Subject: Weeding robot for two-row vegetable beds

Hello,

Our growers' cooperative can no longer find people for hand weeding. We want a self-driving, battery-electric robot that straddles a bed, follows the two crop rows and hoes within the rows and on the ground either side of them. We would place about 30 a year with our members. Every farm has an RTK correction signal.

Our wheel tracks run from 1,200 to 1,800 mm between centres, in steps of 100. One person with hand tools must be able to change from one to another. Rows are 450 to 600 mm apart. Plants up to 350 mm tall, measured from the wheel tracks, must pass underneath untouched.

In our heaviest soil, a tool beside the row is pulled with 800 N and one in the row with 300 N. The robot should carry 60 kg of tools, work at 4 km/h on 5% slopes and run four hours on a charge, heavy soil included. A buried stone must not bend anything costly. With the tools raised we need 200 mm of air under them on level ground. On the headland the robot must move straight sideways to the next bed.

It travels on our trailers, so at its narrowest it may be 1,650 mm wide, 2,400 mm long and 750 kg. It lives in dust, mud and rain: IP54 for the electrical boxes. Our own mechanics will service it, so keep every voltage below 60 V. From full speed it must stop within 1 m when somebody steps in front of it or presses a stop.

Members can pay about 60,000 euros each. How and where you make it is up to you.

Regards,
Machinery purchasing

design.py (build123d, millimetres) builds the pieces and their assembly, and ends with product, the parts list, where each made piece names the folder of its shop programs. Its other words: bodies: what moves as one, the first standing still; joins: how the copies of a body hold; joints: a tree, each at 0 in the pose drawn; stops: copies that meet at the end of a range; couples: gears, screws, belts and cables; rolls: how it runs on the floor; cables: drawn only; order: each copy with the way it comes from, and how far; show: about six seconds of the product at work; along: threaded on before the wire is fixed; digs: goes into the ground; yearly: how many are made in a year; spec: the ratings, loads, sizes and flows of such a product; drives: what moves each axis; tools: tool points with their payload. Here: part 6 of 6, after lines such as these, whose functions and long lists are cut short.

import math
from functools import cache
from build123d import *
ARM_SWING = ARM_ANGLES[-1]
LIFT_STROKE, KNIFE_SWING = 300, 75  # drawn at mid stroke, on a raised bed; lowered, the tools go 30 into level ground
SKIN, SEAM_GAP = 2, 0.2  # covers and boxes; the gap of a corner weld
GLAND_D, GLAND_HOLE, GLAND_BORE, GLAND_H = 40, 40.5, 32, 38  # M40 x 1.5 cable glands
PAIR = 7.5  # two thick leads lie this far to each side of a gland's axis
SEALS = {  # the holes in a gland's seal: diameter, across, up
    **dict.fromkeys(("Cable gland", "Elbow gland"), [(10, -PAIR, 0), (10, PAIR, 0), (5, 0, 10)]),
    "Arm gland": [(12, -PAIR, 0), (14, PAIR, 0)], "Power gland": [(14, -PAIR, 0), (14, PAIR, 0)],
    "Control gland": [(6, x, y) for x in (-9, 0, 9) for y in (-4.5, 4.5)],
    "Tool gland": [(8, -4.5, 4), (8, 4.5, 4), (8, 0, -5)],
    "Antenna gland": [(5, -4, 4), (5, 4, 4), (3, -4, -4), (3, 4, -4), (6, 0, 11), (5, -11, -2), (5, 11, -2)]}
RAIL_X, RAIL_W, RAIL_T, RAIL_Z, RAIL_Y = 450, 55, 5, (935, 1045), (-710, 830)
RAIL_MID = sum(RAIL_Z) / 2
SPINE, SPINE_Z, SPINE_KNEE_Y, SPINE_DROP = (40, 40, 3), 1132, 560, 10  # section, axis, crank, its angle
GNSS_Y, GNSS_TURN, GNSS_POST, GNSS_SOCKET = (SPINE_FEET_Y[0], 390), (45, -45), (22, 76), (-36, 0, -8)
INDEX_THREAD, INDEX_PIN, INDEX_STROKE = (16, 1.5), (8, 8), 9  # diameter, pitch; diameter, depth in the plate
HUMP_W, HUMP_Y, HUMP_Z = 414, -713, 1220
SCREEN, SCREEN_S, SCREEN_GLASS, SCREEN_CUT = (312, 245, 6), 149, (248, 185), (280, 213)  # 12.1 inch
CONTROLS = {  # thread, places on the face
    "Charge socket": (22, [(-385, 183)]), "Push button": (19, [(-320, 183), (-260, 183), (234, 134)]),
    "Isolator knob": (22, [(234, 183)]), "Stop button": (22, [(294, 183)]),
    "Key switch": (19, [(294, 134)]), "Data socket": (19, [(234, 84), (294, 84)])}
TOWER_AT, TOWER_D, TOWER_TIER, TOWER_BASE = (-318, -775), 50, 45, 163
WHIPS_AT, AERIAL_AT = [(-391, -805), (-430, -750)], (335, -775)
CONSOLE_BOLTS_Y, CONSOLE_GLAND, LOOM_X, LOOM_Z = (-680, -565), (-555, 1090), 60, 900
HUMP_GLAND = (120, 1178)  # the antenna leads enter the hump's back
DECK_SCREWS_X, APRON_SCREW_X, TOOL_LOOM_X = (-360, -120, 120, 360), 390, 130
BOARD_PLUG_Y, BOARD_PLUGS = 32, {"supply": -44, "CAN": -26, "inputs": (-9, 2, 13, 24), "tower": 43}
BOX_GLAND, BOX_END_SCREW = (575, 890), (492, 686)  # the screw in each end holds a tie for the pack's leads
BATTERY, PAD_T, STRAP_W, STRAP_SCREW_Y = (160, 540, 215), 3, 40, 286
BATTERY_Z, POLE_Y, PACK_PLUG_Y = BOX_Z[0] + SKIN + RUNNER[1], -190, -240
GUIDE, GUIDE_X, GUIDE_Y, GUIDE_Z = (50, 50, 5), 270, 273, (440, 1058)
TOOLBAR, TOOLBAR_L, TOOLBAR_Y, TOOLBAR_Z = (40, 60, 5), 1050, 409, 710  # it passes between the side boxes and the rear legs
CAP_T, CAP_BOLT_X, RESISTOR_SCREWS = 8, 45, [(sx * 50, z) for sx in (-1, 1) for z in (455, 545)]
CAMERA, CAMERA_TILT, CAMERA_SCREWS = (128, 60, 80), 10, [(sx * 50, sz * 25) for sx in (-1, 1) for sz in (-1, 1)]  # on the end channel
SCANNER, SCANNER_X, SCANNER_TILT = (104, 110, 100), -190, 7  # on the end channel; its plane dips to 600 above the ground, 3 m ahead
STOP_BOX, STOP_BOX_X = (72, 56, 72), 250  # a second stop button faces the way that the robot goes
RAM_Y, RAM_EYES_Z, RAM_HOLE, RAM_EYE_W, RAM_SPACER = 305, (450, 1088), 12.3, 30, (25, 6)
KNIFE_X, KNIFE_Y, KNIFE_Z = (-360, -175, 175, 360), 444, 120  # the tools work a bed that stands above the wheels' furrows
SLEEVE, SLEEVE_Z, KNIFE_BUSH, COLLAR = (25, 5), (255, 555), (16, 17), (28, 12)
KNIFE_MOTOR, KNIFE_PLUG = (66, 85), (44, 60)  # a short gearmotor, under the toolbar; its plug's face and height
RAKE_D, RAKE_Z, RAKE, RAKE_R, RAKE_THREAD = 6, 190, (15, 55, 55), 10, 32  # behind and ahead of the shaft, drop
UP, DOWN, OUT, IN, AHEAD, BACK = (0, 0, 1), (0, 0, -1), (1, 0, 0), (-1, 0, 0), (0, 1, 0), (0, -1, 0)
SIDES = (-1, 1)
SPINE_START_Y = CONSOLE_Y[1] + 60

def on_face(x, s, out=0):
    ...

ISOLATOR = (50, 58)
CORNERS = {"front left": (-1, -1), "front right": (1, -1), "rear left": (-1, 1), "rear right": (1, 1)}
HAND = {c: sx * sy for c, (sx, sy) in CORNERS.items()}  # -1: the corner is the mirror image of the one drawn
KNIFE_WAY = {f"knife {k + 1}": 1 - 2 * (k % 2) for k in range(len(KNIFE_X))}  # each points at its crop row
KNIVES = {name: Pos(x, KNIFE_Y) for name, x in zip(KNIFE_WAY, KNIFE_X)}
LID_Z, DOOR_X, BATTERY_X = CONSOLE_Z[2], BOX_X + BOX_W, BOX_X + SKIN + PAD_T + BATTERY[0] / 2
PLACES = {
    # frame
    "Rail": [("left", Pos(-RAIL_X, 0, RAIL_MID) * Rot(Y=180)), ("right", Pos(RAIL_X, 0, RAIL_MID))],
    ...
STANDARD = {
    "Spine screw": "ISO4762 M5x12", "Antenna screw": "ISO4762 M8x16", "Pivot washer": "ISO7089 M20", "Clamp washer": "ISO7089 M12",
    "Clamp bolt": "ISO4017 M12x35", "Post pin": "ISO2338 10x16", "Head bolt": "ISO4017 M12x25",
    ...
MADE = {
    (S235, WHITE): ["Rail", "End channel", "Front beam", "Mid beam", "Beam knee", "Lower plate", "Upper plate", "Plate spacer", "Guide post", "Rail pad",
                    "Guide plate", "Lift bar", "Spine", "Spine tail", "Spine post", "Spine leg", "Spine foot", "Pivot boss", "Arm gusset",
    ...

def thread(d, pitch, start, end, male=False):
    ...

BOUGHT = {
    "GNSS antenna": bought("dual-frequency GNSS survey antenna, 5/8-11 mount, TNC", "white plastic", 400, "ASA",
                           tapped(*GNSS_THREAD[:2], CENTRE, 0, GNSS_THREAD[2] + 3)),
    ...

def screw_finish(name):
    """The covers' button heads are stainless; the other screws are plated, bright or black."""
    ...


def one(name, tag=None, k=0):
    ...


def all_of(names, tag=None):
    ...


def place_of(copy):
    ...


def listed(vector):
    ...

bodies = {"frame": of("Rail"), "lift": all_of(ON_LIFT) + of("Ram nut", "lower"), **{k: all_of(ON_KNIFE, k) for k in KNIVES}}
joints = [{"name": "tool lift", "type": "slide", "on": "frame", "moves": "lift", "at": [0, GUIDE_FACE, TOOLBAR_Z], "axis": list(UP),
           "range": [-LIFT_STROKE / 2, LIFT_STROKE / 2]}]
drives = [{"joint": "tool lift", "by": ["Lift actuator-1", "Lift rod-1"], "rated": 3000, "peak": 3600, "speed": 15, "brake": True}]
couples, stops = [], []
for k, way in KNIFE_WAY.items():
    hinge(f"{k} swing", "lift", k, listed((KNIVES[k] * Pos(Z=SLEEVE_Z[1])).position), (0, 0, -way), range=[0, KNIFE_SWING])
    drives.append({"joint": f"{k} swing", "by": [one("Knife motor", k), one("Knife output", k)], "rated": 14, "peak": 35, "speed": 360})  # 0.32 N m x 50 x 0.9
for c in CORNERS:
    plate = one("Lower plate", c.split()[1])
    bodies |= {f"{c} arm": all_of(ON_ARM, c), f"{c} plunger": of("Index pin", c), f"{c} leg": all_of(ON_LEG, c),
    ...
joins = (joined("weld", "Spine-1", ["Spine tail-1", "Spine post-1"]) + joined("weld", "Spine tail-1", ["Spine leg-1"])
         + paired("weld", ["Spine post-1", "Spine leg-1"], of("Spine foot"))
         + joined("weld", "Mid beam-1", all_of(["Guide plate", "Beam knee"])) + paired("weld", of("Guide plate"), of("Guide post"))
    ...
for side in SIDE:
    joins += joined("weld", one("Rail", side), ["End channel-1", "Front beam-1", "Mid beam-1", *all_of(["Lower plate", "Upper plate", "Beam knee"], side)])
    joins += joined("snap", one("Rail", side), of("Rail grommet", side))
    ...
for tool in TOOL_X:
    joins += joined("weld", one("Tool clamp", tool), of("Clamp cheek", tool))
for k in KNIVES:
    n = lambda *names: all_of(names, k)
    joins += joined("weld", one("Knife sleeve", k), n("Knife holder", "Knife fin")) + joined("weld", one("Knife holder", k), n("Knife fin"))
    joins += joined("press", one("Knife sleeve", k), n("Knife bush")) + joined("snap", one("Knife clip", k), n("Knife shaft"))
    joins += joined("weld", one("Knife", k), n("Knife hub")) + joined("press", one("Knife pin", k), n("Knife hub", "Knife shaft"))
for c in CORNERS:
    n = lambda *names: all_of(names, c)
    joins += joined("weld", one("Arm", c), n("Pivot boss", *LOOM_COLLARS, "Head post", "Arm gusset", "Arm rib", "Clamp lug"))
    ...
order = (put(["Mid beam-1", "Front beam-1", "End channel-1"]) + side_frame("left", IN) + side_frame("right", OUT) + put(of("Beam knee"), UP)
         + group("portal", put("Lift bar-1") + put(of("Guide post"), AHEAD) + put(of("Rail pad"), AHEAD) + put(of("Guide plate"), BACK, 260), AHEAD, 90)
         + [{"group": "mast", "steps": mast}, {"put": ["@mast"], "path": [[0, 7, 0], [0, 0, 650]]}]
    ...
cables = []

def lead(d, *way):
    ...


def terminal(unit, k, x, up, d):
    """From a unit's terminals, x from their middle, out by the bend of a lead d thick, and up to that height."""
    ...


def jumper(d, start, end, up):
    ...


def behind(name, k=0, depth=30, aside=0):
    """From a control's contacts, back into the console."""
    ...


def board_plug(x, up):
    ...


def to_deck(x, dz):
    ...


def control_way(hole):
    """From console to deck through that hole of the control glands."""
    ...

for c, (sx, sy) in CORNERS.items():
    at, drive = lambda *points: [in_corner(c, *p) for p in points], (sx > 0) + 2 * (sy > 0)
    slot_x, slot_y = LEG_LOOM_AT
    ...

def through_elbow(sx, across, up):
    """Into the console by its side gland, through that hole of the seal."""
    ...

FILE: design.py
for sx in SIDES:
    top, (*_, (_, _, aside)) = BATTERY_Z + BATTERY[2] + 12, SEALS["Cable gland"]
    for s in SIDES:
        pole, x, elbow = (sx * BATTERY_X + s * 30, sx * POLE_Y), sx * BOX_GLAND[0] + s * PAIR, through_elbow(sx, -sx * s * PAIR, 0)
        lead(10, (*pole, top), (*pole, top + 34), (x, -300, BOX_GLAND[1]), (x, -438, BOX_GLAND[1]), (sx * 537, -444 + s * 6, 945),
             (sx * 537, -444 + s * 6, elbow[0][2]), *elbow, *terminal("Pack junction", 0, sx * 24 + s * 6, 1010, 10)[::-1])
    plug, elbow = (sx * BATTERY_X, sx * PACK_PLUG_Y), through_elbow(sx, 0, aside)
    lead(5, (*plug, top), (*plug, BOX_GLAND[1]), (sx * BOX_GLAND[0], -320, BOX_GLAND[1] + aside), (sx * BOX_GLAND[0], -422, BOX_GLAND[1] + aside),
         (sx * 525, -428, 945), (sx * 525, -428, elbow[0][2]), *elbow, *terminal("Computer", 0, 48 + 3 * sx, 990, 5)[::-1])
lead(14, *terminal("Pack junction", 0, 45, 950, 14), (222, -690, 1000), *behind("Isolator knob", 0, SKIN + ISOLATOR[1], -12)[::-1])
lead(14, *behind("Isolator knob", 0, SKIN + ISOLATOR[1], 12), (200, -650, 1040), (-LOOM_X - PAIR, -660, 960), *to_deck(-LOOM_X - PAIR, 0),
     (-120, -265, 880), *terminal("Fuse", 0, -16, 810, 14)[::-1])
lead(14, *terminal("Pack junction", 0, -45, 960, 14), (-LOOM_X + PAIR, -670, 940), *to_deck(-LOOM_X + PAIR, 0), *terminal("Bus bar", 0, -8, 840, 14)[::-1])
lead(12, *behind("Charge socket"), (-300, -740, 1000), *terminal("Charge relay", 0, -14, 1000, 12)[::-1])
jumper(12, ("Charge relay", 0, 2), ("Pack junction", 0, 0), 985)
jumper(4, ("Charge relay", 0, 16), ("Safety relay", 0, 6), 950)
jumper(14, ("Fuse", 0, 4), ("Contactor", 0, -12), 795)
jumper(14, ("Contactor", 0, 12), ("Contactor", 1, -12), 795)
jumper(14, ("Contactor", 1, 12), ("Bus bar", 0, 8), 795)
jumper(4, ("Contactor", 1, -18), ("Precharge unit", 0, -15), 745)
jumper(4, ("Precharge unit", 0, 15), ("Contactor", 1, 18), 755)
jumper(4, ("Contactor", 0, 3), ("Precharge unit", 0, -5), 815)
jumper(4, ("Precharge unit", 0, 5), ("Contactor", 1, 0), 775)
jumper(6, ("Fuse", 0, 19), ("Fuse", 1, -15), 830)
jumper(6, ("Fuse", 1, 5), ("Converter 24 V", 0, -30), 820)
jumper(6, ("Fuse", 1, 15), ("Converter 12 V", 0, -15), 810)
jumper(6, ("Bus bar", 0, -31), ("Converter 24 V", 0, -20), 770)
jumper(5, ("Converter 24 V", 0, 15), ("Bus bar", 0, -54), 785)
jumper(6, ("Bus bar", 0, -25), ("Converter 12 V", 0, -5), 760)
jumper(8, ("Bus bar", 0, -19), ("Brake chopper", 0, 0), 780)
jumper(6, ("Bus bar", 0, 19), ("Lift drive", 0, -20), 760)
lead(6, *terminal("Converter 12 V", 0, 15, 840, 6), *control_way(0)[::-1], *terminal("Computer", 0, 55, 940, 6)[::-1])
lead(6, *terminal("Bus bar", 0, 25, 860, 6), *control_way(1)[::-1], *terminal("Computer", 0, 65, 950, 6)[::-1])
lead(6, *terminal("Converter 24 V", 0, 30, 820, 6), *control_way(2)[::-1], *terminal("Safety relay", 0, -32, 950, 6)[::-1])
lead(6, *terminal("Converter 24 V", 0, 0, 830, 6), *control_way(3)[::-1], *board_plug(BOARD_PLUGS["supply"], 930))
lead(6, *terminal("Safety relay", 0, -25, 960, 6), *control_way(4), *terminal("Contactor", 0, -2, 850, 6)[::-1])
lead(6, *terminal("Safety relay", 0, -18, 970, 6), *control_way(5), *terminal("Bus bar", 0, 31, 870, 6)[::-1])
jumper(5, ("Radio", 0, 20), ("Safety relay", 0, 0), 955)
jumper(4, ("Radio", 0, 5), ("Computer", 0, -64), 930)
jumper(4, ("RTK receiver", 0, 25), ("Computer", 0, -55), 920)
lead(5, *behind("Stop button", 0, 45), *terminal("Safety relay", 0, 25, 980, 5)[::-1])
for k, (name, copy) in enumerate((("Key switch", 0), ("Push button", 0), ("Push button", 1))):
    lead(4, *behind(name, copy), (CONTROLS[name][1][copy][0], -700, 1000), *board_plug(BOARD_PLUGS["inputs"][k], 1000 - 8 * k))
lead(4, *behind("Push button", 2), *terminal("Safety relay", 0, 12, 975, 4)[::-1])
lead(4, *terminal("Safety relay", 0, -9, 965, 4), *board_plug(BOARD_PLUGS["inputs"][3], 965))
for k in range(2):
    lead(5, *behind("Data socket", k), (180, -700, 975), *terminal("Computer", 0, 20 + 10 * k, 940, 5)[::-1])
lead(6, (*TOWER_AT, LID_Z - 14), (*TOWER_AT, 1050), *board_plug(BOARD_PLUGS["tower"], 1030))
lead(5, *board_plug(BOARD_PLUGS["CAN"], 945)[::-1], *terminal("Computer", 0, 42, 945, 5)[::-1])
lead(7, on_face(0, SCREEN_S - 60, -45), on_face(0, SCREEN_S - 60, -110), *terminal("Computer", 0, 0, 950, 7)[::-1])
lead(3, (*AERIAL_AT, LID_Z - 10), (*AERIAL_AT, 1115), (-200, -700, 1060), *terminal("Radio", 0, -15, 940, 3)[::-1])


def into_hump(dx, dz):
    x, z = HUMP_GLAND[0] + dx, HUMP_GLAND[1] + dz
    return [(x, HUMP_Y + GLAND_H + 22, z), (x, HUMP_Y - 35, z), (x, HUMP_Y - 35, 1080)]


ON_LID, ON_DECK = LID_Z + 2, RAIL_Z[1] + 3
front_socket, rear_socket = (tuple((place * Pos(GNSS_SOCKET)).position) for _, place in PLACES["GNSS antenna"])
lead(5, front_socket, (*front_socket[:2], 1160), (-20, -520, 1150), *into_hump(-4, 4), *terminal("RTK receiver", 0, -25, 960, 5)[::-1])
lead(5, rear_socket, (*rear_socket[:2], 1100), (-66, 360, 1100), (-66, 262, 1085), (0, 200, ON_DECK), (110, 20, ON_DECK), (150, -480, ON_DECK),
     (150, -505, LID_Z + 12), *into_hump(4, 4),
     *terminal("RTK receiver", 0, 0, 970, 5)[::-1])
for k, (x, y) in enumerate(WHIPS_AT):
    slack = [(x - 14, y, ON_LID + 2), (-470, y, ON_LID + 16), (-495, y + 15, ON_LID - 10), (-458, y + 45, ON_LID - 48), (-452, -690, ON_LID + 4)] * k
    lead(3, *(slack or [(x, y + 14, ON_LID), (x, -690, ON_LID)]), (40, -640 + 6 * k, ON_LID), *into_hump(8 * k - 4, -4),
         *terminal("Computer", 0, -20 - 10 * k, 960, 3)[::-1])
lead(6, (10, RAIL_Y[1] + 30, RAIL_MID + CAMERA[2] / 2), (10, RAIL_Y[1] + 30, 1070), (10, SPINE_KNEE_Y, SPINE_Z - 9), (10, SPINE_START_Y - 18, SPINE_Z - 9),
     (20, -505, 1165), *into_hump(*SEALS["Antenna gland"][4][1:]), *terminal("Computer", 0, -42, 970, 6)[::-1])
for k, (x, size) in enumerate(((SCANNER_X, SCANNER), (STOP_BOX_X, STOP_BOX))):
    s, y, low, over, z = math.copysign(1, x), RAIL_Y[1] + 12, RAIL_MID + 28, RAIL_MID + CAMERA[2] / 2 + 6, SPINE_Z - 9 + 7 * k
    lead(5, (x - s * size[0] / 2, y, low), (s * 110, y, low), (s * 80, y, over), (7 * k - 10, y, over), (-10, y + 16, 1070 + 7 * k),
         (-10, SPINE_KNEE_Y, z), (-10, SPINE_START_Y - 18, z),
         (10 * k, -505, 1165), *into_hump(*SEALS["Antenna gland"][5 + k][1:]), *terminal("Safety relay", 0, 32 - 14 * k, 990, 5)[::-1])

for x, way in zip(KNIFE_X, KNIFE_WAY.values()):
    sx, outer = math.copysign(1, x), abs(x) > GUIDE_X
    gland, plug, drop = (sx * (TOOL_LOOM_X + 9 * outer - 4.5), LOOM_Z + 4), (KNIFE_Y, SLEEVE_Z[1] + KNIFE_PLUG[1]), x + way * (KNIFE_PLUG[0] + 28)
    lead(8, *terminal("Bus bar", 0, sx * (39 + 9 * outer), 820, 8), (gland[0], 10, gland[1]), (gland[0], 315, gland[1]), (gland[0], 315, 1045),
         (drop, 560, 1045), "lift", (drop, KNIFE_Y, 800), (drop, *plug), (x + way * KNIFE_PLUG[0], *plug))
lead(8, *terminal("Lift drive", 0, 20, 800, 8), (TOOL_LOOM_X, 25, LOOM_Z - 5), (TOOL_LOOM_X, 270, LOOM_Z - 5), (90, RAM_Y + 75, 950), (31, RAM_Y + 75, 950))
lead(8, (-45, 171, RESISTOR_SCREWS[1][1] + 14), (-45, 171, 700), (-50, 275, 800), (-TOOL_LOOM_X, 275, LOOM_Z - 5), (-TOOL_LOOM_X, -10, LOOM_Z - 5),
     *terminal("Brake chopper", 0, -15, 800, 8)[::-1])


def at_corners(joint, value):
    return {f"{c} {joint}": value(c) if callable(value) else value for c in CORNERS}


def knives(value):
    return {f"{k} swing": value for k in KNIVES}


PLANNED = {"Rake wire": {"threads": [thread(RAKE_D, 1, (-RAKE[0], 0, 0), (RAKE_THREAD - RAKE[0], 0, 0), male=True)]}}
product = {
    "name": "High-clearance field weeding robot",
    "yearly": 30,
    "pieces": {**{name: {"folder": name.lower().replace(" ", "_"), "material": material, "finish": finish, **PLANNED.get(name, {})}
                  for (material, finish), names in MADE.items() for name in names},
               **{name: {"bought": size, "finish": screw_finish(name)} for name, size in STANDARD.items()}, **BOUGHT},
    "bodies": bodies, "joins": joins, "joints": joints, "stops": stops, "couples": couples, "drives": drives, "cables": cables, "order": order,
    "tools": [{"on": "Toolbar-1", "at": [0, TOOLBAR_Y, TOOLBAR_Z], "payload_kg": 60}],
    "rolls": {"along": list(AHEAD), "wheels": [[f"{c} axle", one("Tyre", c)] for c in CORNERS]},
    "digs": all_of(["Tine", "Sweep", "Sweep bolt", "Sweep nut", "Knife", "Knife hub", "Knife pin", "Knife shaft", "Rake wire"]),
    "show": [
        {"light": True, "seconds": 0.3}, {"move": {"roll": 250, **knives(KNIFE_SWING)}, "seconds": 0.7},
        {"move": {"roll": 500, **knives(0)}, "seconds": 0.7},
        {"move": {"roll": 750, **knives(KNIFE_SWING)}, "seconds": 0.7}, {"move": {"roll": 1000, **knives(0)}, "seconds": 0.7},
        {"move": {"tool lift": LIFT_STROKE / 2}, "seconds": 1}, {"move": {**at_corners("steering", 90), **at_corners("index", INDEX_STROKE)}, "seconds": 1},
        {"move": {**at_corners("track", ARM_SWING), **at_corners("steering", lambda c: ARM_SWING * HAND[c])}, "seconds": 1.5},
        {"move": at_corners("index", 0), "seconds": 0.2}],
    "spec": {"grams": 560000,
             "volts": 48, "ip": 54,  # of the gasketed boxes; the computer, inside them, has its own IP67 case
             "loads": [{"on": tool, "newtons": newtons, "way": list(BACK), "at": listed(place_of(tool).position)}
                       for tool, newtons in (("Sweep-1", 800), ("Knife-1", 300))]}}
